Hand-over note: visit to the state vocational training authority

The authority runs the workshops of some forty technical colleges. It will tender for small six-axis industrial robot arms for teaching benches, 300 a year. Students program an arm to lead a metal ring along a bent, live wire without touching it. Later courses use the same arm for handling work.

What they need:

- 6 kg at the tool flange, and 900 mm from shoulder axis to wrist centre.
- At least 200 degrees a second on the first three axes and 300 on the last three. The arm must turn 150 degrees each way on its base.
- Repeatability of 0.05 mm.
- Tool flange to ISO 9409-1-31.5-4-M5.
- The ring comes with the arm. It needs a 50 mm clear opening, must be insulated from the arm, and must report contact with the 24 V track.
- The benches exist. They have four M10 threads on a 230 mm square, and two 8 mm pins 150 mm apart on a line 120 mm ahead of its centre. The base may cover 450 x 300 mm, cable plugs not counted.
- Mass up to 55 kg, the limit of the colleges' bench lifts.
- One ordinary 230 V single-phase socket, 1,000 W, and no separate cabinet. Benches are moved between rooms.
- Electronics must be exchangeable with the arm bolted down. There is 400 mm free behind the base.
- No cable that hands or the track can catch between base and forearm.
- If the mains fail, the arm must stay where it is. Staff must be able to free a single axis by hand to release someone.
- ISO 10218-1, with connections for a teach pendant, an outside stop button and a guard switch.
- Indoor workshops with grinding dust and some coolant mist, eight hours a day.

The tender scores delivery of spares over ten years, so parts that wear or break should be easy to reach.

## Design

**Where the load lands**

The worst case is the arm held out level. The payload alone asks 6 x 9.81 x 0.975 = 57 N m of the shoulder, J2. With about 12 kg of upper arm, 3 kg each of elbow and forearm and 1.3 kg of wrist, I estimate 130 N m. The elbow, J3, sees 31 N m from the payload and about 49 in all. The wrist bend, J5, sees about 5. Acceleration comes on top.

I split the reach into two links of 450 mm. All six joints get strain wave gears, because planetary gears of this size bring backlash that 0.05 mm doesn't allow.

| Joint | Motor | Ratio | Joint torque, rated / peak N m | Speed, deg/s | Motor rpm |
|---|---|---|---|---|---|
| J1 | 750 W | 100 | 137 / 330 | 270 | 4,500 |
| J2 | 750 W | 120 | 178 / 350 | 225 | 4,500 |
| J3 | 400 W | 100 | 67 / 155 | 270 | 4,500 |
| J4 | 150 W | 80 | 20 / 43 | 375 | 5,000 |
| J5 | 100 W | 100 | 16 / 37 | 375 | 6,250 |
| J6 | 100 W | 80 | 5.4 / 16 | 480 | 6,400 |

Motor speed is joint speed / 6 x ratio. The limits are 5,000 rpm for J1 to J3 and 6,500 for the wrist. Except at J4, whose gear is rated at 22 N m, the gears set the torque, not the motors: J2's motor could give 2.4 x 120 = 288 N m before losses.

**Motors inside the links**

The cables have to pass through J1, so its motor can't stand on the axis. It stands in the rear of the base and drives a hollow gear by a 1:1 toothed belt. A tube with a 30 mm bore lines the gear's spinning shaft.

For J2 I weigh a belt drive in the turret against a motor inside the upper arm's hub. The hub wins: the motor measures 96 mm from flange to encoder and fits a hub 116 mm wide. The turret is a fork, with the gear in one cheek and a hollow bearing stub in the other, which lets the cables in.

J3 is tight. A housed gear of this torque is about 107 mm across. The cover's screws lie 51 to 53 mm from the axis and would land inside it. I use a component set 85 mm across, and carry the elbow on a separate crossed roller bearing, 80 x 96 x 8, with a ball bearing on a stub from the far cheek. The price is more fits and two bonded rings.

J4 has a hollow gear with a 14.5 mm cable tube. J5's motor lies in the forearm and drives by belt. J6's could lie there too, but its drive would then have to cross J5 and would turn the tool whenever the wrist bends. I put the motor in the wrist, where it ends 1.5 mm short of the rear wall. Inside the arm, only two thin tails cross J5.

**Getting the cables round the joints**

Robot cable takes 360 degrees of twist a metre. J1 turns 170 degrees each way and needs 170 / 0.36 = 472 mm of free cable. J4 needs 514 mm. A straight run through either joint is far too short. Between two clips at each of J1 to J5 the cables therefore lie in a coil round the axis, which winds up and opens like a clock spring. The coils are set warm on a former, and are clipped with the joint in the middle of its range. I estimate 740 mm free at J1 and 940 at J4. This goes on a life rig before anything else.

**A drawer for the electrics**

Supply, drives and controller ride on a bent aluminium tray and on the rear panel that is screwed to it. The tray is 318 mm long and draws out on two acetal rails, with the loom following in hanging loops. Six bought drives use its walls as heat sink. They leave 88 mm between them for the 80 mm J1 motor. A fan draws filtered air over them, and the boards are to be varnished, which isn't in the model yet.

The 320 V bus is laid out for 3 A, or 960 W. Its 2,040 uF hold 104 J for short peaks, and a resistor takes braking energy. When the mains goes off the controller calls a stop, and 1 s later a relay on the supply board empties the bus, so that the open drawer can't give a shock. It has a resistor of its own on the tray, as the braking resistor's thermal cut-out may be open. With 1,000 ohm the bus falls from 320 to 60 V in 1,000 x 0.00204 x ln(320 / 60) = 3.4 s. The panel has the mains inlet, sockets for stop, pendant and host, a key switch, and a selector with a button that frees one brake at a time.

**Castings and the rest**

Base, turret, upper arm, elbow, forearm and wrist are A356 sand castings, hollowed by cores. Milling them from solid would turn most of the block into chips and couldn't make the closed hollow shapes. Die casting tools don't suit 300 a year. The process asks for 1 to 2 degrees of draft, 2.5 mm of stock on machined faces, and walls from 4.5 mm in the forearm to 7 in the base. The upper arm's J2 and J3 seats are finished in one set-up, because their alignment becomes the arm's geometry.

Covers are moulded in ABS, with 2.5 mm walls. One forearm cover fits both sides; the upper arm needs a mirrored pair. Shafts are ground C45. Stubs, input caps and motor housings are turned from 6061. Stators, rotors, brakes, encoders, gears, bearings, belts and connectors are bought.

**Stops that give way**

J1's lug meets a 14 mm pin of soft stainless steel. Peak torque gives 330 / 0.116 = 2.8 kN. At 27 mm above its support that is about 280 MPa at the pin's skin, above the minimum yield of annealed 304. The pin may take a small set from a hard push, and bends over in a real overrun. Pin and block come out with two screws, but this stays open: the pin must still stop the arm at full speed and load. The energy it can take has to be worked out and then tested, and may call for a thicker one. J3's pin meets aluminium crush cups; a forearm that is rolled toward the upper arm may then also lose its cover or tool plug. J2 lands on rubber wedges, which take only a slow overrun. A fast one ends on the turret's saddle and means a repair. That the saddle stops the arm must be calculated before release, and may take thicker wedges. The wrist has software limits only.

**The ring**

A stainless ring, 60 mm inside, is brazed to a holder. An acetal spacer keeps the holder 27 mm off the flange. The contact wire runs outside from a socket on the forearm, so any other tool can use that socket.

**Assembly and service**

The motors are built on the bench. The arm then goes together joint by joint from the base outward. The loom's J1 coil goes in before the turret's hatch is closed. The rest is drawn through later, and its contacts are latched into their plugs outside the links. Belts are tightened by sliding the motor plates. Each joint has notches for a mastering blade.

**Against the tender**

- Payload and reach: the payload is met at rest, with its centre at the flange. Static torque is 130 of 178 N m at J2, 49 of 67 at J3 and 5 of 16 at J5, on estimated masses. What acceleration adds is still to be worked out, against the gears' peak and average torques. J6 holds 6 kg up to 5.4 / 59 = 0.09 m off its axis. Reach is 900 mm.
- Speed: met by motor speed, at 225 degrees a second or more on J1 to J3 and 375 or more on J4 to J6. Cycle times are to be tested.
- Base turn: met, 170 degrees each way.
- Repeatability: to be tested. I expect 0.03 mm, but no encoder sits after the gears to correct their wind-up.
- Flange: met in threads, recess and pin hole. Its 40 mm rim stands only 2 mm proud of the wrist's nose, so tools should centre in the recess. That length must be compared with the standard's, and may take a shorter nose.
- Ring: met, with 60 mm clear, insulated, and wired to a controller input.
- Bench: met, 407 x 266 mm over the switch knobs, with the given bolts and pins. J2's peak of 350 N m alone puts about 0.76 kN on each of two bolts.
- Mass: estimated at 45 to 48 kg against 55; to be weighed.
- Supply: one 230 V inlet and no cabinet, met. The 1,000 W isn't shown. The motors' ratings add up to 2,250 W, so the controller must limit their total draw, and that limit has to be set and tested.
- Exchange of electronics: met, about 320 mm of the 400 behind the base.
- Cables: met from base to forearm. The tool cable beyond is exposed, and with the ring fitted its loop limits J5 and J6. How far they may then turn must be found and set in the controller.
- Mains failure: holding is met by calculation, freeing not yet. J2's brake holds 3.2 x 120 = 384 N m and J3's 130, though the brakes of J1 and J3 to J5 act through belts. A torn belt would drop the forearm or the hand, or let the whole arm swing, so the belts' strength must be checked against the hardest stop, and the manual must have them changed every two years at the latest. Any single brake can be freed; with the mains off that takes 24 V at the stop socket. A 24 V battery pack that plugs in there must come with every arm, but is missing from the parts list so far; the manual must have it tested each term. The arm must be supported while J2 or J3 is free, as its weight can drive them, and a label above the button says so.
- ISO 10218-1: two stop channels, guard and enabling circuits are there; conformity is to be assessed.
- Dust, mist and eight-hour heating: to be tested.
- Spares: filter, battery, J1 stop and drawer are reached from outside. J3's cups lie inside the elbow joint and take longer. Delivery over ten years is open until the makers of the bought parts have been asked.

One more trade-off: with J2 straight above J1, the turret's saddle stops the upper arm at 110 degrees forward. That costs some reach low down and close to the base.

I won't release the design for production until the four belts and J2's saddle are checked and J1's stop has passed its test, as all of them protect people.

design.py (build123d, millimetres) builds the pieces and their assembly, and ends with product, the parts list, where each made piece names the folder of its shop programs. Its other words: bodies: what moves as one, the first standing still; joins: how the copies of a body hold; joints: a tree, each at 0 in the pose drawn; couples: gears, screws, belts and cables; cables: drawn only; order: each copy with the way it comes from, and how far; show: about six seconds of the product at work; stands: false if it is held, hung or bolted down; mounted: what a wall, door or bench holds; yearly: how many are made in a year; spec: the ratings, loads, sizes and flows of such a product; drives: what moves each axis; tools: tool points with their payload; tolerances: datums, sizes and fits that matter, by piece. Part 1 of 6:

FILE: design.py
"""Six-axis industrial arm, 6 kg at 900 mm, with its supply, drives and controller in the base."""

import math
from collections import namedtuple
from dataclasses import dataclass, replace
from functools import cache
from itertools import repeat

from build123d import *


# ---------------------------------------------------------------- axes
# A link's frame has its origin on its joint, x along the link and z along J2, J3 or J5, toward the belt side. The turret's y is up.
BASE_H = 270
SHOULDER_H = BASE_H + 190
UPPER_L = 450
FORE_L = 450
HAND_L = 75
SWING, LEAN, FOLD, BEND = -82, 34, -103, -42
# J1 to J3 meet their stops 0.5 to 2 degrees past their ranges; J2's lie on the turret's saddle. The wrist's limits are the controller's.
J1_RANGE, J2_RANGE, J3_RANGE, J4_RANGE, J5_RANGE, J6_RANGE = (-170, 170), (-110, 98), (-141, 119), (-185, 185), (-120, 120), (-360, 360)

# ---------------------------------------------------------------- shop sizes
DRAFT = math.tan(math.radians(2))
STOCK = 2.5  # on cast faces that are machined
LEAD_IN = 0.5
EDGE_BREAK = 0.4  # round the machined faces of the large castings; milled, and left out of the model
SLIP = 0.03  # play of a spigot or a bonded seat
GRIP, PIN_GRIP = 0.07, 0.02  # is added to a pressed tube; comes off the hole of a pressed pin and the seat of a key
GASKET_T, GASKET_GAP = 1, 0.8  # rubber under a metal cap: as cut, and as squeezed
FOAM_T, FOAM_GAP = 2, 1.4  # closed-cell foam under a moulded cover, whose feet set the gap
COVER_WALL, COVER_PLAY = 2.5, 0.9  # the play round the screws takes up the scatter of shrinkage
PITCH = {2: 0.4, 2.5: 0.45, 3: 0.5, 4: 0.7, 5: 0.8, 6: 1, 8: 1.25, 16: 1.5}
CLEAR = {2: 2.4, 2.5: 2.9, 3: 3.4, 4: 4.5, 5: 5.5, 6: 6.6, 10: 11}
HEAD = {2: 3.8, 2.5: 4.5, 3: 5.5, 4: 7, 5: 8.5, 6: 10}  # ISO 4762
WASHER = {3: (3.2, 7, 0.5), 4: (4.3, 9, 0.8), 5: (5.3, 10, 1), 6: (6.4, 12, 1.6)}  # ISO 7089: bore, outside, thickness
KEY = {2: 1.5, 2.5: 2, 3: 2.5, 4: 3, 5: 4, 6: 5}
NOTCH_W = 4  # each joint is mastered with a gauge blade, which enters a notch on both sides of its seam

# Machined features. way: the side that the tool comes from, or a slanted plane; level: the face's coordinate; spots and box: on the next two axes.
# Holes are of the kind drill, sunk, spot (a spot face), tap, ream, pocket, bore (H7) or seat (H7 with a lead-in). A flat clears all above it, up to its height.
Holes = namedtuple("Holes", "way level spots d depth kind", defaults=["drill"])
Flat = namedtuple("Flat", "way level box height corner", defaults=[1])
Slots = namedtuple("Slots", "way level spots length width depth turn", defaults=[0])
Turned = namedtuple("Turned", "outline cuts square", defaults=[(), 0])  # a lathe piece about z, with what is milled afterwards
CENTRE = [(0, 0)]


def polar(r, angle, centre=(0, 0)):
    return centre[0] + r * math.cos(math.radians(angle)), centre[1] + r * math.sin(math.radians(angle))


def bolt_circle(pcd, count, start=0, centre=(0, 0), skip=()):
    return [polar(pcd / 2, start + 360 * k / count, centre) for k in range(count) if k not in skip]


def grid(us, vs):
    return [(u, v) for u in us for v in vs]


def shifted(spots, by):
    return [(u + by[0], v + by[1]) for u, v in spots]


# ---------------------------------------------------------------- outer shapes
DRUM_R, BASE_WALL, BASE_TAPER = 110, 7, 1.3
BOX_REAR, BOX_HALF, BOX_H, BOX_CORNER, BOX_EDGE = -206, 82, BASE_H - 11, 58, 26
PANEL_X, PORCH_HALF, PORCH_H = -250, 97, BASE_H - 44  # the porch houses the drawer, and its flat end carries the connector panel
FILTER_X, SNOUT_HALF, SNOUT_H = 117, 47, 120  # the flat that carries the air filter
FOOT_SIDE, FOOT_T, FOOT_CORNER = 266, 16, 28

# Rows of a loft: place along it, the two ends of the parting line, height on the belt side and on the cable side, fullness of each side, hump.
CHEEK_R, CHEEK_GAP, TURRET_WALL = 82, 60, 7
TURRET_FOOT = BASE_H + 2 - SHOULDER_H
TURRET_ROWS = [
    (TURRET_FOOT - 8, -106, 106, 106, 106, 2, 2, 0),
    (-165, -105, 105, 105, 105, 2, 2, 0),
    (-138, -101, 101, 103, 104, 2.05, 2.2, 0),
    (-112, -91, 91, 105, 110, 2.5, 4, 0),
    (-85, -84, 84, 110, 115, 3.6, 9, 0),
    (-45, -82, 82, 115, 116, 7, 12, 0),
    (0, -82, 82, 116, 116, 12, 12, 0),
]
SADDLE = [(56, -92), (82, -104), (94, -115), (104, -134), (117, -165)]  # front half of the floor between the cheeks
SADDLE_BLEND = 10
LUG_R, LUG_W, LUG_H = 121, 20, 18  # meets the J1 stop

ARM_DECK, ARM_HUB_HALF, ARM_GAP, ARM_WALL = 81, 58, 61, 5.5
ARM_ROWS = [
    (0, -76, 76, ARM_HUB_HALF, ARM_HUB_HALF, 12, 12, 0),
    (35, -73, 76, 58, 58, 11, 11, 0),
    (70, -66, 77, 58, 58, 9, 9, 0),
    (123, -57, 80, 60, 60, 9, 9, 0),
    (176, -49, 86, 72, 72, 9, 9, 0),
    (212, -44, 90, 88, 88, 11, 11, 0),
    (250, -41.5, 92, 104, 104, 12, 12, 0),
    (300, -41.5, 90, 112, 112, 12, 12, 0),
    (350, -46, 83, 112, 112, 12, 12, 0),
    (400, -54, 72, 112, 112, 12, 12, 0),
    (UPPER_L, -59, 59, 112, 112, 12, 12, 0),
]
# The crotch's front slopes back, so that the folded forearm rolls past it with its covers.
ARM_CROTCH = [(225, -66), (262, -44), (294, -26), (320, -14), (332, 6), (333, 36), (322, 68), (296, 88), (262, 98), (225, 118)]

ELBOW_R, ELBOW_HALF, ELBOW_REAR, NECK_X, ELBOW_WALL, ELBOW_BLEND = 56, 59, -58, 88, 5, 12
ELBOW_ROWS = [
    (ELBOW_REAR - 16, -44, 80, 53, 53, 2.6, 2.6, 0),
    (ELBOW_REAR, -45, 79, 53, 53, 2.6, 2.6, 0),
    (0, -49, 73, 54, 54, 2.6, 2.6, 0),
    (32, -48, 66, 51, 51, 2.3, 2.3, 0),
    (62, -47, 52, 47.5, 47.5, 2, 2, 0),
    (80, -47, 47, 47, 47, 2, 2, 0),
    (NECK_X + STOCK, -47, 47, 47, 47, 2, 2, 0),
]
PAD_AT, PAD_TILT, PAD_L, PAD_W, PAD_PITCH = (35, 68), 18, 52, 14, 38  # seat for a user's bracket

FORE_ROOT, FORE_DECK, FORE_GAP, FORE_WALL = 89, 44, 34.5, 4.5
FORE_ROWS = [
    (FORE_ROOT - STOCK, -46, 46, 46, 46, 2, 2, 0),
    (98, -46, 46, 49, 49, 2.3, 2.3, 0),
    (112, -46, 46, 55, 55, 3.6, 3.6, 0),
    (130, -47, 47, 59, 59, 5, 5, 0),
    (185, -49, 48, 60, 60, 6, 6, 0),
    (215, -51, 50, 60, 60, 6, 6, 7),
    (250, -54, 53, 60, 60, 6, 6, 13),
    (295, -55, 54, 60, 60, 6, 6, 15),
    (340, -53, 52, 60, 60, 6, 6, 14),
    (380, -49, 48, 60, 60, 6, 6, 8),
    (415, -44, 44, 60, 60, 6, 6, 1),
    (FORE_L, -39, 39, 60, 60, 6, 6, 0),
]
HUMP_HALF = 35
FORE_CROTCH = [(330, -70), (366, -53), (387, -40), (395, -24), (396, 0), (395, 24), (385, 44), (364, 60), (335, 69), (300, 84)]
SOCKET_AT, SOCKET_TILT, SOCKET_R = (168, 52), 28, 20

WRIST_R, WRIST_HALF, NOSE_R, WRIST_FRONT = 38, 33, 30, 36  # the J6 motor's flange lies at the front

# Covers: each point of the rim, with the point of the crown that it rises to.
ARM_COVER_RIM = [
    (213, -23, 253, -8), (217, -33, 255, -14), (229, -38, 263, -17), (267, -37, 285, -17), (317, -39, 320, -19), (370, -46, 370, -26), (415, -53, 415, -32),
    (450, -56, 450, -34), (478, -48.5, 466, -29), (498.5, -28, 477, -16), (506, 0, 481, 0), (498.5, 28, 477, 16), (478, 48.5, 466, 29), (450, 57, 448, 35),
    (400, 69, 398, 47), (350, 80, 348, 58), (300, 87, 302, 65), (250, 89, 274, 67), (227, 86, 261, 66), (216, 81, 255, 63), (212, 71, 253, 57), (212, 45, 252, 38), (212, 5, 252, 10),
]
FORE_COVER_SIDE = [(110, 17, 140, 6), (115, 32, 143, 12), (130, 41, 152, 15), (170, 46, 178, 16), (215, 49, 215, 17), (255, 51.5, 255, 19), (295, 52, 295, 20), (340, 50, 340, 20),
                   (380, 46.5, 380, 20), (415, 42, 415, 20), (450, 37.5, 450, 19), (469, 32.5, 460, 16), (483, 19, 466, 9)]
FORE_COVER_RIM = [(108, 0, 139, 0), *((x, -y, u, -v) for x, y, u, v in FORE_COVER_SIDE), (488, 0, 468, 0), *FORE_COVER_SIDE[::-1]]

# ---------------------------------------------------------------- bearings, motors, gears and belts
Bearing = namedtuple("Bearing", "name bore od width land grams")  # land: diameter over the inner ring
B684, B686, B688 = Bearing("684", 4, 9, 4, 5.6, 1), Bearing("686", 6, 13, 5, 8.2, 3), Bearing("688", 8, 16, 5, 10.6, 4)
B6900, B6902, B6804 = Bearing("6900", 10, 22, 6, 13.8, 10), Bearing("6902", 15, 28, 7, 19.2, 16), Bearing("6804", 20, 32, 7, 23.8, 18)
J2_BEARING, J3_BEARING, J5_BEARING = Bearing("100x116x8", 100, 116, 8, 106, 130), Bearing("60x78x10", 60, 78, 10, 67, 105), Bearing("40x52x7", 40, 52, 7, 45, 33)
J3_ROLLERS = Bearing("80x96x8", 80, 96, 8, 86, 110)  # crossed rollers, on the gear's side of the elbow

ENCODER_D, ENCODER_L, ENCODER_BORE, ENCODER_PCD, ENCODER_SCREW, ENCODER_SINK = 35, 9, 4, 29, 2.5, 3
ENCODER_PILOT, BRAKE_RIM = (20, 1.5), 1.5  # the brake centres the encoder, and a rim on the end shield the brake
SHIELD_SPIGOT, SHIELD_LIP, FLAT_PLAY, END_PLAY, SEAT_K5 = 2.5, 1.2, 0.02, 0.3, 0.006
BRAKE_CLOCK = -15  # of the brake's and the encoder's screws
PORT_D, PORT_SCREW_Y, GROMMET_BORE = 6, 12, 4  # beside the leads' port, one thread holds the clip of the motor's two tails and one its earth tag

# Keyed plugs with two latches. Phases and earth have a plug and a cable of their own, and so have encoder and brake.
Plug = namedtuple("Plug", "width height socket_l depth hood")
POWER_PLUG, SIGNAL_PLUG, FIELD_PLUG, TWIN_PLUG = Plug(11.6, 11.6, 24, 9, 10), Plug(8.6, 17, 17, 7, 10), Plug(8.6, 14, 0, 7, 10), Plug(16, 26, 0, 8, 10)
PLUGS, PLUG_WALL, SOCKET_OUT, SOCKET_PLAY = {"power": POWER_PLUG, "signal": SIGNAL_PLUG}, 1, 8, 0.3

Key = namedtuple("Key", "width length shaft hub")  # DIN 6885 A, with the depths of its keyways
Preload = namedtuple("Preload", "bearing od bore t newtons")  # a wave washer behind the rear bearing, fitted four thicknesses high
Pin = namedtuple("Pin", "d length")  # a dowel to ISO 8734, or a diamond pin; half of it is pressed in, and the other half clocks a gear and its link
LARGE_PIN, SMALL_PIN, J6_PIN = Pin(4, 10), Pin(3, 8), Pin(3, 16)


def pin_hole(pin, way, level, spot):
    return Holes(way, level, [spot], pin.d, pin.length / 2 + 2, "ream")


def pin_root(pin, way, level, spot):
    """No anvil reaches behind the output of a hollow or hat unit, so its pin is pressed into the link, down to this hole's shoulder."""
    return Holes(way, level, [spot], pin.d - PIN_GRIP, pin.length / 2, "ream")


def pin_slot(pin, way, level, spot):
    """Far from the axis a dowel stands in a radial slot, so that the spigot alone centres the gear."""
    return Slots(way, level, [spot], pin.d + 1, pin.d + SLIP, pin.length / 2 + 1, int(way[0] + "1") * math.degrees(math.atan2(spot[1], spot[0])))


@dataclass(frozen=True)
class Motor:
    """A servo motor with its flange on z = 0 and its shaft toward +z."""
    size: str
    frame: str
    watts: int
    torque: float
    top_rpm: int
    side: int
    corner: int
    pcd: int
    screw: int
    pilot: int
    pilot_h: int
    stator: int
    stack: int
    winding: int
    air_gap_d: int
    rotor_bore: int
    front: Bearing
    rear: Bearing
    shaft: int
    out: int
    key: Key
    preload: Preload
    brake_d: int
    brake_l: int
    brake_pcd: int
    brake_screw: tuple
    brake_sink: int
    brake_bore: int
    brake_torque: float
    shield_screw: int
    grams: tuple  # stator, rotor, brake

    @property
    def stack_top(self):
        return -self.front.width - 1 - self.winding

    @property
    def room_end(self):
        return self.stack_top - self.stack - self.winding - 1.5

    @property
    def housing_end(self):
        return self.room_end - SHIELD_SPIGOT

    @property
    def rear_seat(self):
        return self.room_end - self.rear.width - 4 * self.preload.t

    @property
    def back(self):
        return self.rear_seat - SHIELD_LIP

    @property
    def brake_flat(self):
        return min(self.brake_bore / 8, (self.brake_bore - ENCODER_BORE) / 2 - 0.1)

    @property
    def port_z(self):
        return self.room_end + PORT_D / 2 + 0.5

    @property
    def key_z(self):
        return self.out - 1 - self.key.length / 2


LARGE = Motor("Large", "Large", 750, 2.4, 5000, side=80, corner=102, pcd=90, screw=5, pilot=70, pilot_h=3, stator=74, stack=34, winding=6, air_gap_d=46, rotor_bore=30,
              front=B6804, rear=B6902, shaft=19, out=40, key=Key(6, 28, 3.5, 2.8), preload=Preload(6001, 27.6, 23, 0.3, 40),
              brake_d=58, brake_l=22, brake_pcd=49, brake_screw=(4, 25), brake_sink=4, brake_bore=12, brake_torque=3.2, shield_screw=16, grams=(820, 240, 380))
MEDIUM = Motor("Medium", "Medium", 400, 1.27, 5000, side=60, corner=80, pcd=70, screw=4, pilot=50, pilot_h=3, stator=55, stack=34, winding=5, air_gap_d=33, rotor_bore=20,
               front=B6902, rear=B6900, shaft=14, out=25, key=Key(5, 12, 3, 2.3), preload=Preload(608, 21.6, 17.8, 0.3, 30),
               brake_d=50, brake_l=20, brake_pcd=42, brake_screw=(3, 20), brake_sink=6, brake_bore=8, brake_torque=1.3, shield_screw=12, grams=(460, 130, 250))
SMALL = Motor("Small", "Small", 100, 0.32, 6500, side=40, corner=53, pcd=46, screw=3, pilot=30, pilot_h=2, stator=37, stack=20, winding=3, air_gap_d=22, rotor_bore=12,
              front=B688, rear=B686, shaft=8, out=22, key=Key(2, 8, 1.2, 1), preload=Preload(624, 12.6, 10, 0.2, 15),
              brake_d=36, brake_l=14, brake_pcd=30, brake_screw=(2.5, 16), brake_sink=3, brake_bore=5, brake_torque=0.35, shield_screw=10, grams=(125, 36, 90))
LONG = replace(SMALL, size="Long", watts=150, torque=0.48, stack=30, grams=(180, 54, 90))  # J4's, which also turns its hollow gear's seals
FRAMES, MOTORS = (LARGE, MEDIUM, SMALL), (LARGE, MEDIUM, SMALL, LONG)

# Strain wave units with a crossed roller output bearing. The flange seats on z = 0; the output stands proud as a pilot.
PROUD, PILOT = 3, 2
Hollow = namedtuple("Hollow", "size ratio rated pin od flange pcd screw body depth out_z in_z bore shaft out_d out_pcd in_d in_pcd in_screw grams")
J1_GEAR = Hollow(32, 100, 137, LARGE_PIN, od=147, flange=11, pcd=132, screw=5, body=115, depth=32.5, out_z=25, in_z=-39.5, bore=36, shaft=44, out_d=97, out_pcd=72, in_d=54, in_pcd=45, in_screw=4, grams=(1750, 850, 950))
J4_GEAR = Hollow(17, 80, 22, SMALL_PIN, od=84, flange=7, pcd=74, screw=3, body=64, depth=28.5, out_z=20, in_z=-35.5, bore=19, shaft=24, out_d=54, out_pcd=40, in_d=32, in_pcd=25.5, in_screw=3, grams=(520, 220, 200))
HOLLOW_PIN_ANGLE = 15
# J3's gear is a component set of full length, without a bearing: a unit of its torque is 107 across, and the cheek has no room for that.
# The wrist has room for units of the flat series only, and has that series' torques.
Cup = namedtuple("Cup", "size ratio rated od flange spots screw body depth out_d out_t out_spots out_screw teeth_d cam_w hub_l motor set_screw tail seal pins pin_spots grams")
J3_GEAR = Cup("25", 100, 67, od=85, flange=10, spots=bolt_circle(75, 12, 15), screw=4, body=68, depth=24, out_d=40, out_t=8, out_spots=bolt_circle(30, 8), out_screw=6,
              teeth_d=63, cam_w=8.5, hub_l=9, motor=MEDIUM, set_screw=(4, 6), tail=B688, seal=(15, 21, 3),
              pins=(LARGE_PIN, SMALL_PIN), pin_spots=((37.5, 0), polar(17, 22.5)), grams=(215, 65, 140))
SET_PILOT, SET_BOSS, SET_BORE, SET_WALL = 3, 3, 20, 0.8  # the set's spigot toward the cap; its flexspline's boss, bore and wall
J5_GEAR = Cup("17 flat", 100, 16, od=62, flange=10, spots=bolt_circle(56, 8, 22.5), screw=3, body=49, depth=15.5, out_d=38, out_t=7.5, out_spots=bolt_circle(27, 6), out_screw=4,
              teeth_d=42, cam_w=6, hub_l=6, motor=SMALL, set_screw=(3, 4), tail=B684, seal=(8, 12, 3),
              pins=(SMALL_PIN, SMALL_PIN), pin_spots=((28, 0), polar(13.5, 30)), grams=(165, 75, 62))
J6_GEAR = Cup("14 flat", 80, 5.4, od=55, flange=10, spots=bolt_circle(49, 12, 15, skip=(1, 4, 7, 10)), screw=3, body=41, depth=15, out_d=36, out_t=7,
              out_spots=bolt_circle(29, 12, 15, skip=(0, 1, 4, 7, 10, 11)), out_screw=3, teeth_d=35, cam_w=5, hub_l=6, motor=SMALL, set_screw=(3, 4), tail=None, seal=(8, 12, 3),
              pins=(J6_PIN, SMALL_PIN), pin_spots=((24.5, 0), polar(14.5, -22.5)), grams=(125, 58, 38))
CUP_RECESS, HEAD_SUNK, CAM_SUNK, FLANGE_PILOT = 1.5, 2.5, 3.5, 11  # under a cup gear's face: the cap's spigot, its bearing, the cam

# J2's unit is of the hat type, drawn in the turret's frame: the flexspline stands on the cheek, the circular spline carries the arm.
HAT_OD, HAT_PCD, HAT_RING_D, HAT_RING_PCD, HAT_SCREW, HAT_RATIO = 142, 132, 110, 100, 5, 120
HAT_FACE, HAT_SEAT, HAT_TOP, HAT_CAM = 55, 74, 98, 57
HAT_WAVE = namedtuple("Wave", "teeth_d cam_w hub_l motor set_screw")(80, 12, 10, LARGE, (5, 10))
HAT_WEB, HAT_SINK, HAT_PINS = 3, 4.5, (polar(HAT_PCD / 2 - 3, 45), polar(HAT_RING_PCD / 2, 11.25))  # a screw draws the wave generator's web on the shaft's end

Tooth = namedtuple("Tooth", "name pitch line groove depth back")  # line: from the pulley's rim to the pitch line
HTD5, HTD3 = Tooth("HTD 5M", 5, 0.57, 3.2, 2.2, 1.7), Tooth("HTD 3M", 3, 0.38, 2, 1.28, 1.2)
Belt = namedtuple("Belt", "tooth teeth span width face rim level")  # both pulleys alike; level: the belt's middle in its link's frame
J1_BELT, J3_BELT = Belt(HTD5, 40, 110, 12, 14, 68, BASE_H - 68), Belt(HTD5, 24, 185, 12, 14, 43, 98)
J4_BELT, J5_BELT = Belt(HTD3, 36, 39, 6, 7, 37, 31), Belt(HTD3, 32, 120, 6, 7, 34, 61.5)
RIM_T = 1  # each pulley has one flange, the two of a belt on opposite sides, so that the belt slides on
RingPulley = namedtuple("RingPulley", "gear belt length collar screw_l")  # on a hollow gear's input, with z = 0 on its end face
J1_RING, J4_RING = RingPulley(J1_GEAR, J1_BELT, 14.5, 3, 20), RingPulley(J4_GEAR, J4_BELT, 8, 3, 12)

Plate = namedtuple("Plate", "motor t slots screw")  # a motor plate is drawn along x with a force gauge to tighten its belt, then screwed down
J1_PLATE = Plate(LARGE, 6.35, grid((-20, 20), (-51, 51)), 6)
J3_PLATE = Plate(MEDIUM, 6.35, grid((-14, 14), (-41, 41)), 5)
SMALL_PLATE = Plate(SMALL, 4.76, grid((0,), (-26, 26)), 4)
SLIDE = 2

# ---------------------------------------------------------------- base
J1_Z = BASE_H + 2 + PILOT - J1_GEAR.out_z
BULKHEAD_R, BULKHEAD_T, SHELF_Z, SHELF_Y, SHELF_L, SHELF_T = 84, 15, BASE_H - 77, 42, 66, 13
SHELF_RIB_W, SHELF_RIB_Y = 44, 85  # a rib under each shelf, which thickens toward the foot and feeds the shelf as it freezes
FLOOR_R, FLOOR_REAR, FLOOR_HALF, FLOOR_Z, FLOOR_T, LEDGE = 106, PANEL_X + 8, 94, 5, 4.76, 10
PORCH_WALL, PANEL_T, PANEL_W, PANEL_Z0, PANEL_Z1, WINDOW_HALF = 8, 1.9, 188, 8, PORCH_H - 6, 81
STOP_X, STOP_L, STOP_W, STOP_H, STOP_CORNER, STOP_TOP, STOP_WELL = -116, 58, 20, 22, 7, BOX_H + 2, (36, 15, 7)
STOP_PIN, STOP_BOSS = Pin(14, BASE_H + 2 + LUG_H - STOP_TOP + STOP_H), 9
BASE_SOLE = Flat("-Z", 0, (PANEL_X - 15, -140, 140, 140), 5)
BASE_RIM = Flat("+Z", BASE_H, (-115, -115, 115, 115), 5)
BASE_BACK = Flat("-X", PANEL_X, (-115, PANEL_Z0 - 1, 115, PORCH_H + 12), 9, 10)
BASE_WINDOW = Flat("-X", PANEL_X + PORCH_WALL + 1, (-WINDOW_HALF, FOOT_T + 1, WINDOW_HALF, PANEL_Z1 - 9), 12, 7)
STOP_SEAT = Flat("+Z", STOP_TOP - STOP_H, (STOP_X - STOP_W / 2 - 0.1, -STOP_L / 2 - 0.1, STOP_X + STOP_W / 2 + 0.1, STOP_L / 2 + 0.1), BASE_H + 1 - STOP_TOP + STOP_H, STOP_CORNER)
SHELF_FACE = Flat("-Z", SHELF_Z, (-J1_BELT.span - 46, -60, -J1_BELT.span + 46, 60), 4, 10)
FLOOR_RECESS = Holes("-Z", 0, CENTRE, 2 * FLOOR_R + 1, FLOOR_Z, "pocket")
FLOOR_TAIL = Flat("-Z", FLOOR_Z, (FLOOR_REAR - 0.5, -FLOOR_HALF - 0.5, -30, FLOOR_HALF + 0.5), FLOOR_Z, 10)
FLOOR_THREADS = Holes("-Z", FLOOR_Z, bolt_circle(202, 5, skip=(2, 3)) + grid((-70, -215), (5 - FLOOR_HALF, FLOOR_HALF - 5)), 4, 13, "tap")
FOOT_BOLTS, FOOT_SEAT_D, FOOT_PAD_D, FOOT_PAD_Z = 115, 100, 24, FOOT_T + 1
FOOT_HOLES = Holes("-Z", 0, grid((-FOOT_BOLTS, FOOT_BOLTS), (-FOOT_BOLTS, FOOT_BOLTS)), CLEAR[10], FOOT_PAD_Z + STOCK)
FOOT_SEATS = Holes("+Z", FOOT_PAD_Z + 3, [(x, y + math.copysign(FOOT_SEAT_D - FOOT_PAD_D, y) / 2) for x, y in FOOT_HOLES.spots], FOOT_SEAT_D, 3, "pocket")  # cut in from the edge
FOOT_PINS = Holes("-Z", 0, grid((120,), (-75, 75)), 8, FOOT_T + 1, "ream")
J1_RECESS = Holes("+Z", BASE_H, CENTRE, J1_GEAR.od + 2, BASE_H - J1_Z, "pocket")
J1_SEAT = Holes("+Z", J1_Z, CENTRE, J1_GEAR.body, BULKHEAD_T + 1, "seat")
J1_THREADS = Holes("+Z", J1_Z, bolt_circle(J1_GEAR.pcd, 12), J1_GEAR.screw, 11, "tap")
SHELF_THREADS = Holes("-Z", SHELF_Z, [(x - J1_BELT.span, y) for x, y in J1_PLATE.slots], J1_PLATE.screw, SHELF_T + 2, "tap")
STOP_THREADS = Holes("+Z", STOP_SEAT.level, grid((STOP_X,), (-23.5, 23.5)), 5, STOP_BOSS + 2, "tap")
PANEL_THREADS = Holes("-X", PANEL_X, grid((-87, 87), (28, 116, 204)), 4, PORCH_WALL + 2, "tap")
J1_PIN_HOLE = pin_slot(J1_GEAR.pin, "+Z", J1_Z, polar(J1_GEAR.pcd / 2, HOLLOW_PIN_ANGLE))
BASE_NOTCH = Slots("+Z", BASE_H, [(0, DRUM_R + 1)], 12, NOTCH_W, 3, 90)
# The fan draws through louvres, a filter mat and these slots, and then over the drives, motor, boards and resistor. The filter has the holes of an 80 mm fan.
FILTER_Z, FILTER_SIDE, FILTER_T, FILTER_PITCH, MAT_SIDE, MAT_T = 68, 86, 12, 71.5, 66, 5
FILTER_FACE = Flat("+X", FILTER_X, (-62, FOOT_T + 4, 62, SNOUT_H + 6), 6, 10)
AIR_INLETS = Slots("+X", FILTER_X, grid(range(-25, 26, 10), (FILTER_Z,)), 58, 6.5, 12, 90)
FILTER_THREADS = Holes("+X", FILTER_X, bolt_circle(FILTER_PITCH * math.sqrt(2), 4, 45, (0, FILTER_Z)), 4, 10, "tap")

# The loom is clamped on both sides of each joint, so that it coils or bends between two clips and pulls on no plug. Each clip: its eye and its screw.
CLIP_T, CLIPS = 1, {"Drawer": (14, 4), "J1": (20, 4), "J2": (20, 4), "Hub": (20, 4), "J3": (14, 4), "J4": (12, 4), "J5": (12, 4), "J6": (8, 4), "Motor": (8, 3)}
POST_T, POST_W, POST_FOOT, POST_X, POST_CLIP_Z = 3.04, 16, 44, 67, BASE_H - 91  # a bent post hangs from the bulkhead, and carries the clip under J1
POST_Y, POST_SCREWS, BASE_EARTH = CLIPS["J1"][0] / 2 + CLIP_T + POST_T, grid((-37, -25), (0,)), polar(69, 45)
BULKHEAD_THREADS = Holes("+Z", J1_Z, [*((POST_X, POST_Y + x) for x, _ in POST_SCREWS), BASE_EARTH], 4, BULKHEAD_T + 2, "tap")
BASE_CUTS = [BASE_SOLE, BASE_RIM, BASE_BACK, BASE_WINDOW, STOP_SEAT, SHELF_FACE, FLOOR_RECESS, FLOOR_TAIL, FLOOR_THREADS, FOOT_HOLES, FOOT_SEATS, FOOT_PINS,
             J1_RECESS, J1_SEAT, J1_THREADS, BULKHEAD_THREADS, SHELF_THREADS, STOP_THREADS, PANEL_THREADS, J1_PIN_HOLE, BASE_NOTCH, FILTER_FACE, AIR_INLETS, FILTER_THREADS]

# All the electrics ride in a drawer: a bent tray behind the connector panel, on two rails. It draws out 315 to the rear while the robot stays bolted down.
# The loom follows in two hanging loops, so that every plug is reached outside the base; the J1 belt is tightened through the open window.
TRAY_T, TRAY_Z, TRAY_HALF, TRAY_FRONT, TRAY_TOP, EAR_TOP = 3.04, 22, 74, 68, 141, 165
TRAY_FLOOR, TRAY_REAR, TRAY_END, TRAY_CLIP = TRAY_Z + TRAY_T, PANEL_X + 10, 42, (56, 158)  # lips and clip ears lie beyond the floor's ends, clear of the punch
LIP_EDGE, LIP_Z, LIP_SCREWS = 51, (107, 137), grid((-58, 58), (113, 131))
RAIL_X, RAIL_L, RAIL_Y, RAIL_W, RAIL_GUIDE, RAIL_PLAY, RAIL_SCREW_Z = -89, 264, 70, 24, 8, 0.6, 7.5
RAIL_SCREWS = grid((-110, 0, 110), (-4,))
# Six drives stand on the tray's walls, which are their heat sink: J1 to J3 from the front on the right, J4 to J6 from the rear on the left.
DRIVE_L, DRIVE_H, DRIVE_T, DRIVE_Z, DRIVE_SCREWS = 76, 111, 30, 30, grid((0,), (12, 101))
DRIVE_SPOTS = [(x, -1) for x in (27, -53, -133)] + [(x, 1) for x in (-133, -53, 27)]
# A drive's sockets: the plug, its face and its place there. The bus lies on the inner face, 45 from the nearest low-voltage plug.
DRIVE_SOCKETS = {"power": ("Power plug", POWER_PLUG, "+Y", (8, 10)), "signal": ("Signal plug", SIGNAL_PLUG, "+Y", (9.5, -10)), "field bus": ("Field bus plug", FIELD_PLUG, "+Y", (22, 30)),
                 "stop": ("Stop plug", TWIN_PLUG, "+Y", (16, -28)), "bus": ("Bus plug", TWIN_PLUG, "+Z", (0, 50))}
Unit = namedtuple("Unit", "length width height spots turn")
CONVERTER, RESISTOR, RECTIFIER = Unit(92, 28, 28, [(-188, 0)], 90), Unit(100, 20, 13, [(-214, 0)], 90), Unit(30, 20, 12, [(-161, -14)], 90)
DISCHARGE = Unit(30, 16, 14, [(12, 0)], 90)  # empties the bus; it lies in front of the supply board, under the loom's loops
LUG_L, LUG_T, TRAY_EARTHS = 8, 3.5, {"inlet": (-233, -62), "drawer": (-157, 36), "24 V": (-167, 36)}
TAG_T, TAGS = 0.8, {3: (5.7, 13), 4: (8, 14)}  # ring terminals: the ring, and from its centre to the barrel's end
BOARD_T, BOARD_HOLE, BOARD_CORNER = 1.6, 3.2, 3
SUPPLY_BOARD, SUPPLY_X, SUPPLY_LIFT = (140, 82), -76, 10
SAFETY_BOARD, SAFETY_SPOT, LOGIC_BOARD, LOGIC_SPOT, LOGIC_LIFT = (130, 84), (-31, 132), (100, 58), (44, 147), 45  # both stand upright behind the panel
BOARD_MARGIN, STANDOFF_THREAD = 4.5, 7
SUPPLY_PLUGS = {"rectifier": (-63, -12), "mains": (-24, 32), "converter": (-14, -32), "right": (28, -32), "left": (8, 16), "status": (-52, 33), "discharge": (60, 0)}
SAFETY_PLUGS = {"stop": (59, 17), "pendant": (59, -17), "mode": (50, 0), "selector": (41, 17.5), "button": (41, -20), "brakes": (22, 37), "enable 1": (-14, 37), "enable 2": (-32, 37),
                "controller": (30, -37), "supply": (-8, -35)}
CONTROLLER_PLUGS = {"drives": (-28, -18), "battery": (0, -18), "fan": (12, -18), "host": (27, -18), "safety": (38, 2), "tool": (-34, 0), "status": (22, -25)}

# On the connector panel
INLET_AT, INLET_CUT, INLET_FLANGE, INLET_DEPTH = (-35, 56), (47.5, 27.5), (51.5, 31), 24  # IEC 60320 C14
FAN_AT, FAN_SIDE, FAN_T, FAN_PITCH, VENT_W, VENT_PITCH = (41, 68), 60, 25, 50, 2.4, 4.6
FAN_SCREWS = bolt_circle(FAN_PITCH * math.sqrt(2), 4, 45, FAN_AT)
FAN_GRILLE = [(x, round(math.sqrt((FAN_SIDE - 3) ** 2 - 4 * x * x))) for x in (VENT_PITCH * (k + 0.5) for k in range(6))]
PANEL_SOCKETS, SOCKET_THREAD, SOCKET_H, SOCKET_TAIL, TOOL_PLUG_L = grid((-32, 0, 32), (125,)), 16, 4, 15, 48  # stop, pendant, host: M12, IEC 61076-2-101
PANEL_EARTH, BATTERY, BATTERY_BUSH = (-1, 40), Unit(32, 17, 18, [(-32, 92)], 0), 8  # the battery is changed from outside
# A selector and a button free one brake at a time, with the drives off. The key switch chooses automatic, off or teach, and its key comes out in each.
Switch = namedtuple("Switch", "at bush body depth head high nut")
SELECTOR, RELEASE_BUTTON, MODE_SWITCH = Switch((-42, 172), 10, 26, 16, 6, 22, 14), Switch((-12, 172), 12, 10, 18, 14, 2, 14), Switch((26, 168), 19, 26, 27, 14, 8, 22)
BUSH_L, BUSH_PITCH, BUSH_NUT_T = 8, 0.75, 2
BRAKE_LABEL, BRAKE_LABEL_AT = (72, 18, 0.3), (-27, 207)  # a warning above the selector and the button

# ---------------------------------------------------------------- turret
TURRET_FLOOR, HATCH_D, TURRET_DECK, TURRET_LEDGE, STUB2_SEAT = TURRET_FOOT + 15, 90, -86, -108, -72
CAP_D, CAP_TOP, CAP_EDGE, CAP_SCREW_Z = 148, 116, 112, 108
CABLE_CAP_SCREW_Z, CABLE_CAP_ROOM, CABLE_CAP_RIM = TURRET_DECK - GASKET_GAP - 8, -108, 15
SADDLE_SIDE, SADDLE_T = 98, 1.9
# J2's buffers are wedges of 70 Shore A: the arm meets their whole width, and they hold it off the saddle plate against the drive's peak torque.
BUFFER_L, BUFFER_W, BUFFER_THIN, BUFFER_THICK = 100, 18, 4.5, 8.5  # thicknesses
BUFFER_SECTION = [(-BUFFER_W / 2, 0), (BUFFER_W / 2, 0), (BUFFER_W / 2, BUFFER_THICK), (-BUFFER_W / 2, BUFFER_THIN)]
CAP_RING, CAP_GROOVE_W, CAP_GROOVE_DEPTH = (115, 2), 2.65, 1.5  # a face seal inside the bolt circle
J1_TUBE_HEAD, J4_TUBE_HEAD = 40, 32
TURRET_SOLE = Flat("-Y", TURRET_FOOT, (-125, -125, 125, 125), 5)
TURRET_PILOT = Holes("-Y", TURRET_FOOT, CENTRE, J1_GEAR.out_d, PILOT, "seat")
TURRET_RELIEF = Holes("-Y", TURRET_FOOT + PILOT, CENTRE, J1_GEAR.shaft + 4, 3, "pocket")
TURRET_TUBE_SEAT = Holes("-Y", TURRET_FOOT + PILOT + 3, CENTRE, J1_TUBE_HEAD, 13, "seat")
TURRET_BOLTS = Holes("-Y", TURRET_FOOT + PILOT, bolt_circle(J1_GEAR.out_pcd, 12), CLEAR[J1_GEAR.screw], 17)
TURRET_SPOT = Holes("+Y", TURRET_FLOOR + 3, CENTRE, 83, 3, "pocket")
SADDLE_SEAT = Flat("+Y", SADDLE[0][1] + 0.5, (-51.5, -60, 51.5, 60), 3, 7)
SADDLE_THREADS = Holes("+Y", SADDLE_SEAT.level, grid((-41, 41), (-40, 40)), 4, 9, "tap")
CAP_SEAT = Holes("+Z", CAP_TOP + 1, CENTRE, CAP_D, CAP_TOP + 1.5 - HAT_TOP, "bore")
J2_SEAT = Holes("+Z", HAT_TOP - 0.5, CENTRE, HAT_OD, HAT_TOP - 0.5 - HAT_SEAT, "seat")
J2_WAY = Holes("+Z", HAT_SEAT, CENTRE, HAT_RING_D + 3, HAT_SEAT - CHEEK_GAP + 1, "pocket")
J2_THREADS = Holes("+Z", HAT_SEAT, bolt_circle(HAT_PCD, 12), HAT_SCREW, HAT_SEAT - CHEEK_GAP + 2, "tap")
TURRET_SIDE = Flat("-Z", TURRET_DECK, (-115, TURRET_LEDGE, 115, 100), 30, 10)
STUB2_RECESS = Holes("-Z", TURRET_DECK, CENTRE, 139, STUB2_SEAT - TURRET_DECK, "pocket")
STUB2_BORE = Holes("-Z", STUB2_SEAT, CENTRE, 118, 13, "seat")
STUB2_THREADS = Holes("-Z", STUB2_SEAT, bolt_circle(128, 6, 15), 4, 14, "tap")
CABLE_CAP_THREADS = Holes("-Z", TURRET_DECK, bolt_circle(148, 6, skip=(4, 5)) + grid((-73, 73), (-85,)), 4, 9, "tap")
HAT_HOLD = Holes("+Z", HAT_SEAT, bolt_circle(HAT_PCD, 6, 15), 4, J2_THREADS.depth, "tap")  # the gear's own screws carry the arm while the cap is off
J1_OUT_PIN = pin_root(J1_GEAR.pin, "-Y", TURRET_FOOT + PILOT, polar(J1_GEAR.out_pcd / 2, HOLLOW_PIN_ANGLE + 90))
TURRET_PINS = [J1_OUT_PIN, pin_slot(LARGE_PIN, "+Z", HAT_SEAT, HAT_PINS[0])]
TURRET_EARTH = Holes("-Z", TURRET_DECK + 10, [(56, -76)], 4, 8, "tap")  # under the cable cap, clear of J1's coil
TURRET_EARTH_SEAT = Holes("-Z", TURRET_DECK, TURRET_EARTH.spots, 16, TURRET_EARTH.level - TURRET_DECK, "pocket")
J2_NOTCH_ANGLE = 60  # the notches meet with the arm upright
J2_NOTCH_PLANE = Plane((0, 0, 0), (0, 0, 1), (*polar(1, J2_NOTCH_ANGLE), 0))
TURRET_NOTCHES = [Slots("-Y", TURRET_FOOT, [(2 - DRUM_R, 0)], 12, NOTCH_W, 4), Slots(J2_NOTCH_PLANE, CHEEK_R, [(CHEEK_GAP, 0)], 16, NOTCH_W, 5)]
TURRET_CUTS = [TURRET_SOLE, TURRET_PILOT, TURRET_RELIEF, TURRET_TUBE_SEAT, TURRET_BOLTS, TURRET_SPOT, SADDLE_SEAT, SADDLE_THREADS, CAP_SEAT, J2_SEAT, J2_WAY, J2_THREADS,
               TURRET_SIDE, STUB2_RECESS, STUB2_BORE, STUB2_THREADS, CABLE_CAP_THREADS, HAT_HOLD, *TURRET_PINS, TURRET_EARTH_SEAT, TURRET_EARTH, *TURRET_NOTCHES]
GEAR_CAP_CUTS = [Holes("+Z", CAP_TOP, J2_THREADS.spots, 9.5, CAP_TOP - CAP_SCREW_Z, "pocket"), Holes("+Z", CAP_SCREW_Z, J2_THREADS.spots, CLEAR[HAT_SCREW], CAP_SCREW_Z - HAT_TOP + 0.5)]
CABLE_CAP_SCALLOPS = bolt_circle(153, 6, skip=(4, 5)) + grid((-75.5, 75.5), (-85,))
CABLE_CAP_CUTS = [Flat("+Z", TURRET_DECK - GASKET_GAP, (-95, -115, 95, 90), 4), Holes("-Z", -CAP_TOP - 1, CABLE_CAP_SCALLOPS, 14, CAP_TOP + 1 + CABLE_CAP_SCREW_Z, "pocket"),
                  Holes("-Z", CABLE_CAP_SCREW_Z, CABLE_CAP_THREADS.spots, CLEAR[4], 8.5)]

# ---------------------------------------------------------------- upper arm, inside
HUB_WALL, HUB_FAR_WALL, J2_MOTOR_Z, J2_SPIGOT, J2_SEAL = 47, -45, 39, 84, (19, 30, 6)
HUB_RIB_W, HUB_RIB_X = 30, -62  # a rib ties the hub's two side walls, and feeds the far one as it freezes
J3_SEAT_Z, J3_MOTOR_WAY, TIP = 66, 174, (UPPER_L, 0)
J3_MOTOR_AT = polar(J3_BELT.span, J3_MOTOR_WAY, TIP)
J3_STOP_R, J3_PIN, J3_GROOVE_W, J3_GROOVE_DEPTH = 48, Pin(10, 32), 11, 10.5
J3_PIN_THREAD = Holes("-Z", 0, CENTRE, 6, 10, "tap")  # ISO 8735: a screw draws the pin out from under the cable cover
ARM_HUB_FACE = Holes("+Z", ARM_HUB_HALF + 1, CENTRE, HAT_RING_D + 4, 2, "pocket")
ARM_PILOT = Holes("+Z", HAT_FACE + PILOT, CENTRE, HAT_RING_D, PILOT, "seat")
ARM_BOLTS = Holes("+Z", HAT_FACE, bolt_circle(HAT_RING_PCD, 16, skip=(2, 6, 10, 14)), CLEAR[HAT_SCREW], 12)
ARM_HOLD = bolt_circle(HAT_RING_PCD, 4)  # these four hold the arm on the gear while the motor is out
J2_PLATE_BOLTS = bolt_circle(HAT_RING_PCD, 8, 22.5)
ARM_MOTOR_BORE = Holes("+Z", HAT_FACE, CENTRE, J2_SPIGOT, 11, "bore")
ARM_FAR_FACE = Holes("-Z", -ARM_HUB_HALF - 1, CENTRE, J2_BEARING.od + 4, 2, "pocket")
ARM_BEARING_SEAT = Holes("-Z", 1 - ARM_HUB_HALF, CENTRE, J2_BEARING.od, J2_BEARING.width, "seat")
ARM_MOTOR_WAY = Holes("-Z", ARM_BEARING_SEAT.level + J2_BEARING.width, CENTRE, HAT_RING_D + 2, 5, "pocket")
ARM_MOTOR_FACE = Holes("-Z", HUB_WALL - 3, CENTRE, HAT_RING_D + 1, 3, "pocket")
ARM_DECKS = [Flat(way, z, (190, -70, 520, 100), 4) for way, z in (("+Z", ARM_DECK), ("-Z", -ARM_DECK))]
J3_RECESS = Holes("+Z", ARM_DECK, [TIP], J3_GEAR.od, ARM_DECK - J3_SEAT_Z, "seat")
J3_SEAT = Holes("+Z", J3_SEAT_Z, [TIP], J3_GEAR.body, J3_SEAT_Z - ARM_GAP + 3.5, "bore")
J3_BOLTS = Holes("+Z", J3_SEAT_Z, [(x + UPPER_L, y) for x, y in J3_GEAR.spots], CLEAR[J3_GEAR.screw], J3_SEAT_Z - ARM_GAP + 1)
J3_PLATE_THREADS = Holes("+Z", ARM_DECK, [polar(math.hypot(x, y), math.degrees(math.atan2(y, x)) + J3_MOTOR_WAY, J3_MOTOR_AT) for x, y in J3_PLATE.slots], J3_PLATE.screw, 12, "tap")

STUB3_BORE = Holes("-Z", -ARM_DECK, [TIP], J3_GEAR.body, ARM_DECK - ARM_GAP + 3.5, "seat")  # bored in one pass with the gear's seat
STUB3_THREADS = Holes("-Z", -ARM_DECK, bolt_circle(77, 6, 30, TIP), 4, 11, "tap")
J3_PIN_HOLE = Holes("-Z", -ARM_DECK, [(UPPER_L - J3_STOP_R, 0)], J3_PIN.d - PIN_GRIP, ARM_DECK - ARM_GAP + 1, "ream")
ARM_COVER_SCREWS = [(229, -32), (445, -50.5), (500, -9), (445, 53), (335, 76.5), (229, 79)]
J2_OUT_PIN = pin_root(LARGE_PIN, "+Z", HAT_FACE, HAT_PINS[1])
ARM_PINS = [J2_OUT_PIN, pin_slot(J3_GEAR.pins[0], "+Z", J3_SEAT_Z, (UPPER_L + J3_GEAR.pin_spots[0][0] + 0.3, 0))]  # J3's keeps away from the bore
ARM_CLIP, ARM_EARTH, HUB_SPACER = (326, 4), (326, 58), (7, 4.3, 20)  # the hub's clip stands on a spacer, under a screw of the J2 brake
HUB_POST_ANGLE = BRAKE_CLOCK + 90  # from there the clip points at the axis, so that the loom's coil runs into it on a tangent
# The loom's sockets hang on a bracket in the window under the cable cover, and the motors' tails are plugged in there.
Bracket = namedtuple("Bracket", "at axes row screws")
ARM_BRACKET, BRACKET_T, BRACKET_PITCH, BRACKET_ROWS = Bracket((246, 31), ("J4", "J3", "J2"), 22, grid((-15,), (-16, 16))), 1.9, 16, 22
ARM_LOOM_THREADS = Holes("-Z", -ARM_DECK, [ARM_CLIP, ARM_EARTH, *shifted(ARM_BRACKET.screws, ARM_BRACKET.at)], 4, 11, "tap")
ARM_NOTCHES = [Slots("+Z", ARM_HUB_HALF + 1, [polar(CHEEK_R + 4, J2_NOTCH_ANGLE - 90)], 16, NOTCH_W, 3, J2_NOTCH_ANGLE - 90),
               Slots("-Y", ARM_ROWS[-1][1], [(ARM_GAP, UPPER_L)], 16, NOTCH_W, 5)]  # J3's meet with the forearm square to the upper arm
ARM_CUTS = [ARM_HUB_FACE, ARM_PILOT, ARM_BOLTS, ARM_MOTOR_BORE, ARM_FAR_FACE, ARM_BEARING_SEAT, ARM_MOTOR_WAY, ARM_MOTOR_FACE, *ARM_DECKS, J3_RECESS, J3_SEAT, J3_BOLTS, J3_PLATE_THREADS,
            STUB3_BORE, STUB3_THREADS, J3_PIN_HOLE, *ARM_PINS, ARM_LOOM_THREADS, *ARM_NOTCHES,
            *(Holes(deck.way, deck.level, ARM_COVER_SCREWS, 3, 10, "tap") for deck in ARM_DECKS)]

# ---------------------------------------------------------------- elbow, inside
J3_FACE, ELBOW_INNER, ELBOW_FAR_WALL = J3_SEAT_Z - J3_GEAR.depth, 28, -45
J4_X, J4_BULKHEAD, J4_BOSS_X, ELBOW_RIM = FORE_ROOT + PILOT - J4_GEAR.out_z, 58, 18, 10.5
ROLLERS_Z, SLEEVE_BORE, SLEEVE_SPIGOT = J3_FACE + 1, 66, 1.5  # the gear's screws draw the bearing's sleeve against the cheek
SLEEVE_SEAT = J3_ROLLERS.bore - SLIP  # the crossed rollers locate the elbow both ways, so both of their rings are bonded
# At each end of the groove the J3 pin meets an aluminium cup, 1 degree past the range. It bears the drive's peak torque (3.2 kN), and folds at 8.5 kN:
# an overrun at full speed and load (41 J) takes 5 of its 12 mm. The cup is then changed, and so is the cover or tool plug of a forearm that was rolled toward the upper arm.
CRUSH_D, CRUSH_BORE, CRUSH_L, CRUSH_HEAD, CRUSH_LEAN, J3_OVERRUN, J3_RUN_OUT = 9, 6.5, 15, 3, 10, 1, 17.2
J3_TOUCH = [(180 - end + way * J3_OVERRUN, way) for end, way in zip(J3_RANGE[::-1], (-1, 1))]
J3_GROOVE = [angle + way * J3_RUN_OUT for angle, way in J3_TOUCH]
CRUSH_AXES = [(angle + way * (90 + CRUSH_LEAN), polar(J3_STOP_R, angle)) for angle, way in J3_TOUCH]
CRUSH_SLOT = 3.3
CRUSH_SEATS = [Slots("-Z", -ELBOW_HALF, [polar(J3_PIN.d / 2 + CRUSH_L - CRUSH_SLOT / 2, *axis)], CRUSH_D + CRUSH_SLOT, CRUSH_SLOT, J3_GROOVE_DEPTH, 90 - axis[0]) for axis in CRUSH_AXES]
PAD_PLANE = Plane((*PAD_AT, 0), (0, 0, 1), (*polar(1, 90 - PAD_TILT), 0))
ELBOW_SIDES = [Flat(way, z, (-68, -68, 68, 68), 4) for way, z in (("+Z", ELBOW_HALF), ("-Z", -ELBOW_HALF))]
ELBOW_RECESS = Holes("+Z", ELBOW_HALF, CENTRE, J3_ROLLERS.od + 2.5, ELBOW_HALF - ROLLERS_Z - J3_ROLLERS.width, "pocket")
ROLLERS_SEAT = Holes("+Z", ROLLERS_Z + J3_ROLLERS.width, CENTRE, J3_ROLLERS.od + SLIP, J3_ROLLERS.width, "seat")
ELBOW_FLOOR = Holes("+Z", ROLLERS_Z, CENTRE, J3_ROLLERS.land + 4, ROLLERS_Z - J3_FACE, "pocket")
ELBOW_PILOT = Holes("+Z", J3_FACE, CENTRE, SET_BORE, SET_PILOT + 0.5, "seat")
ELBOW_THREADS = Holes("+Z", J3_FACE, J3_GEAR.out_spots, J3_GEAR.out_screw, J3_FACE - ELBOW_INNER + 1, "tap")
ELBOW_BEARING_SEAT = Holes("-Z", -ELBOW_HALF, CENTRE, J3_BEARING.od, J3_BEARING.width, "seat")
ELBOW_WAY = Holes("-Z", J3_BEARING.width - ELBOW_HALF, CENTRE, 72, 5, "pocket")
ELBOW_SPOT = Holes("-Z", ELBOW_INNER - 3, CENTRE, 58, 3, "pocket")
ELBOW_FRONT = Flat("+X", NECK_X, (-50, -50, 50, 50), 4)
J4_RECESS = Holes("+X", NECK_X, CENTRE, J4_GEAR.od + 1, NECK_X - J4_X, "pocket")
J4_SEAT = Holes("+X", J4_X, CENTRE, J4_GEAR.body, J4_X - J4_BULKHEAD + 1, "seat")
J4_THREADS = Holes("+X", J4_X, bolt_circle(J4_GEAR.pcd, 12), J4_GEAR.screw, 6.5, "tap")
ELBOW_BACK = Flat("-X", ELBOW_REAR, (-50, -60, 84, 60), 4)
J4_BOSS_FACE = Flat("-X", J4_BOSS_X, (J4_BELT.span - 10.5, -32, J4_BELT.span + 14, 32), 3, 6.5)
J4_PLATE_WAY = Flat("-X", J4_BOSS_X, (J4_BELT.span, -23, J4_BELT.span + 23, 23), 3, 6.5)  # the motor plate's corners slide between the bosses
J4_PLATE_THREADS = Holes("-X", J4_BOSS_X, [(x + J4_BELT.span, y) for x, y in SMALL_PLATE.slots], SMALL_PLATE.screw, 9, "tap")
ELBOW_CAP_THREADS = Holes("-X", ELBOW_REAR, grid((-26, 60), (-36, 36)), 3, 7.5, "tap")
PAD_FACE = Flat(PAD_PLANE, 0, (-PAD_L / 2 - 2, -PAD_W / 2 - 1, PAD_L / 2 + 2, PAD_W / 2 + 1), 3)
PAD_THREADS = Holes(PAD_PLANE, 0, grid((-PAD_PITCH / 2, PAD_PITCH / 2), (0,)), 4, 6, "tap")
J4_PULLEY_WAY = Holes("-X", J4_BOSS_X, [(J4_BELT.span + 1, 0)], 41, 19, "pocket")
ELBOW_PINS = [pin_hole(J3_GEAR.pins[1], "+Z", J3_FACE, J3_GEAR.pin_spots[1]), pin_slot(J4_GEAR.pin, "+X", J4_X, polar(J4_GEAR.pcd / 2, HOLLOW_PIN_ANGLE))]
ELBOW_CLIP, ELBOW_EARTH, ELBOW_CLIP_LIFT = (-19, -12), polar(5, 202.5), 20
ELBOW_LOOM_THREADS = Holes("+Z", J3_FACE, [ELBOW_CLIP, ELBOW_EARTH], 4, ELBOW_THREADS.depth + 1, "tap")
ELBOW_NOTCHES = [Slots("+Z", ELBOW_HALF, [(ELBOW_R + 4, 0)], 16, NOTCH_W, 5), Slots("+Z", FORE_DECK + 4, [(NECK_X, 0)], 18, NOTCH_W, 3.5)]
ELBOW_CUTS = [*ELBOW_SIDES, ELBOW_RECESS, ROLLERS_SEAT, ELBOW_FLOOR, ELBOW_PILOT, ELBOW_THREADS, *CRUSH_SEATS, ELBOW_BEARING_SEAT, ELBOW_WAY, ELBOW_SPOT, ELBOW_FRONT, J4_RECESS, J4_SEAT, J4_THREADS,
              ELBOW_BACK, J4_BOSS_FACE, J4_PLATE_WAY, J4_PLATE_THREADS, ELBOW_CAP_THREADS, PAD_FACE, PAD_THREADS, J4_PULLEY_WAY, *ELBOW_PINS, ELBOW_LOOM_THREADS, *ELBOW_NOTCHES]

# ---------------------------------------------------------------- forearm, inside
ROOT_WALL, DRIVER_WAY, J5_SEAT_Z, WRIST_AT = FORE_ROOT + 10, 54, 41, (FORE_L, 0)
J5_MOTOR_X = FORE_L - J5_BELT.span
SOCKET_PLANE, SOCKET_PLATE_D, SOCKET_PLATE_T = Plane((*SOCKET_AT, 0), (0, 0, 1), (*polar(1, SOCKET_TILT), 0)), 38, 1.9
SOCKET_RIB_W, SOCKET_RIB_Y = 26, 30  # a rib from the belt side's deck feeds the tool socket's boss as it freezes
FORE_BUTT = Flat("-X", FORE_ROOT, (-50, -50, 50, 50), 4)
FORE_PILOT = Holes("-X", FORE_ROOT, CENTRE, J4_GEAR.out_d, PILOT, "seat")
FORE_RELIEF = Holes("-X", FORE_ROOT + PILOT, CENTRE, J4_TUBE_HEAD + 2.5, 3, "pocket")
FORE_TUBE_SEAT = Holes("-X", FORE_ROOT + PILOT + 3, CENTRE, J4_TUBE_HEAD, 8, "seat")
FORE_BOLTS = Holes("-X", FORE_ROOT + PILOT, bolt_circle(J4_GEAR.out_pcd, 12), CLEAR[J4_GEAR.screw], 12)
FORE_BACK_SPOT = Holes("+X", ROOT_WALL + 4, CENTRE, 47, 4, "pocket")
FORE_DECKS = [Flat(way, z, (80, -60, 495, 60), 4) for way, z in (("+Z", FORE_DECK), ("-Z", -FORE_DECK))]
J5_RECESS = Holes("+Z", FORE_DECK, [WRIST_AT], J5_GEAR.od + 0.5, FORE_DECK - J5_SEAT_Z, "pocket")
J5_SEAT = Holes("+Z", J5_SEAT_Z, [WRIST_AT], J5_GEAR.body, 10, "seat")
J5_THREADS = Holes("+Z", J5_SEAT_Z, [(x + FORE_L, y) for x, y in J5_GEAR.spots], J5_GEAR.screw, 8, "tap")
J5_PLATE_THREADS = Holes("+Z", FORE_DECK, [(x + J5_MOTOR_X, y) for x, y in SMALL_PLATE.slots], SMALL_PLATE.screw, 9, "tap")
STUB5_RECESS = Holes("-Z", -FORE_DECK, [WRIST_AT], 62, FORE_DECK - J5_SEAT_Z, "pocket")
STUB5_BORE = Holes("-Z", -J5_SEAT_Z, [WRIST_AT], J5_GEAR.body, 10, "seat")  # bored in one pass with the gear's seat
STUB5_THREADS = Holes("-Z", -J5_SEAT_Z, bolt_circle(55, 4, 45, WRIST_AT), 3, 8, "tap")
SOCKET_SCOOP = Holes(SOCKET_PLANE, 64, CENTRE, 2 * SOCKET_R + 1, 64, "pocket")
SOCKET_WAY = Holes(SOCKET_PLANE, 0, CENTRE, 24, 26, "pocket")
SOCKET_THREADS = Holes(SOCKET_PLANE, 0, bolt_circle(31, 2), 3, 6, "tap")
FORE_COVER_SCREWS = [(113, 0), *grid((123,), (-32, 32)), *grid((293,), (-47.5, 47.5)), (485.3, 0)]
J4_OUT_PIN = pin_root(J4_GEAR.pin, "-X", FORE_ROOT + PILOT, polar(J4_GEAR.out_pcd / 2, HOLLOW_PIN_ANGLE))
FORE_PINS = [J4_OUT_PIN, pin_slot(J5_GEAR.pins[0], "+Z", J5_SEAT_Z, (FORE_L + J5_GEAR.pin_spots[0][0], 0))]
FORE_CLIP, FORE_TAIL_CLIP, FORE_EARTH = (215, -32.5), (345, -33), (215, 33)
FORE_BRACKET = Bracket((275, 0), ("J6", "J5"), 16, grid((-11,), (-33, 33)))
FORE_LOOM_THREADS = Holes("-Z", -FORE_DECK, [FORE_CLIP, FORE_TAIL_CLIP, FORE_EARTH, *shifted(FORE_BRACKET.screws, FORE_BRACKET.at)], 4, 9, "tap")
J5_NOTCH_AT = SOCKET_PLANE.to_local_coords(Vector(*polar(FORE_ROWS[-1][2], SOCKET_TILT, WRIST_AT), FORE_GAP))
FORE_NOTCHES = [Slots("+Z", FORE_DECK, [(FORE_ROOT, 0)], 16, NOTCH_W, 2.5), Slots(SOCKET_PLANE, J5_NOTCH_AT.Z, [(J5_NOTCH_AT.X, J5_NOTCH_AT.Y)], 12, NOTCH_W, 4)]
FORE_CUTS = [FORE_BUTT, FORE_PILOT, FORE_RELIEF, FORE_TUBE_SEAT, FORE_BOLTS, *FORE_DECKS, J5_RECESS, J5_SEAT, J5_THREADS, J5_PLATE_THREADS, STUB5_RECESS, STUB5_BORE, STUB5_THREADS,
             SOCKET_SCOOP, SOCKET_WAY, SOCKET_THREADS, *FORE_PINS, FORE_LOOM_THREADS, *FORE_NOTCHES, *(Holes(deck.way, deck.level, FORE_COVER_SCREWS, 2.5, 10.5, "tap") for deck in FORE_DECKS)]

# ---------------------------------------------------------------- wrist and tool; the round pieces have z along J6, from the wrist centre
J5_FACE, WRIST_ROOM, WRIST_REAR = J5_SEAT_Z - J5_GEAR.depth, SMALL.side / 2 + 0.7, -29
J6_PLATE_T, NOSE_END, NOSE_SCREW_X = 5, 73, 54
J6_X = WRIST_FRONT + J6_PLATE_T + J6_GEAR.flange
WRIST_SIDES = [Flat(way, z, (-42, -42, 42, 42), 4) for way, z in (("+Z", WRIST_HALF), ("-Z", -WRIST_HALF))]
WRIST_RECESS = Holes("+Z", WRIST_HALF, CENTRE, J5_GEAR.body + 2, WRIST_HALF - J5_FACE - PILOT, "pocket")
WRIST_PILOT = Holes("+Z", J5_FACE + PILOT, CENTRE, J5_GEAR.out_d, PILOT, "seat")
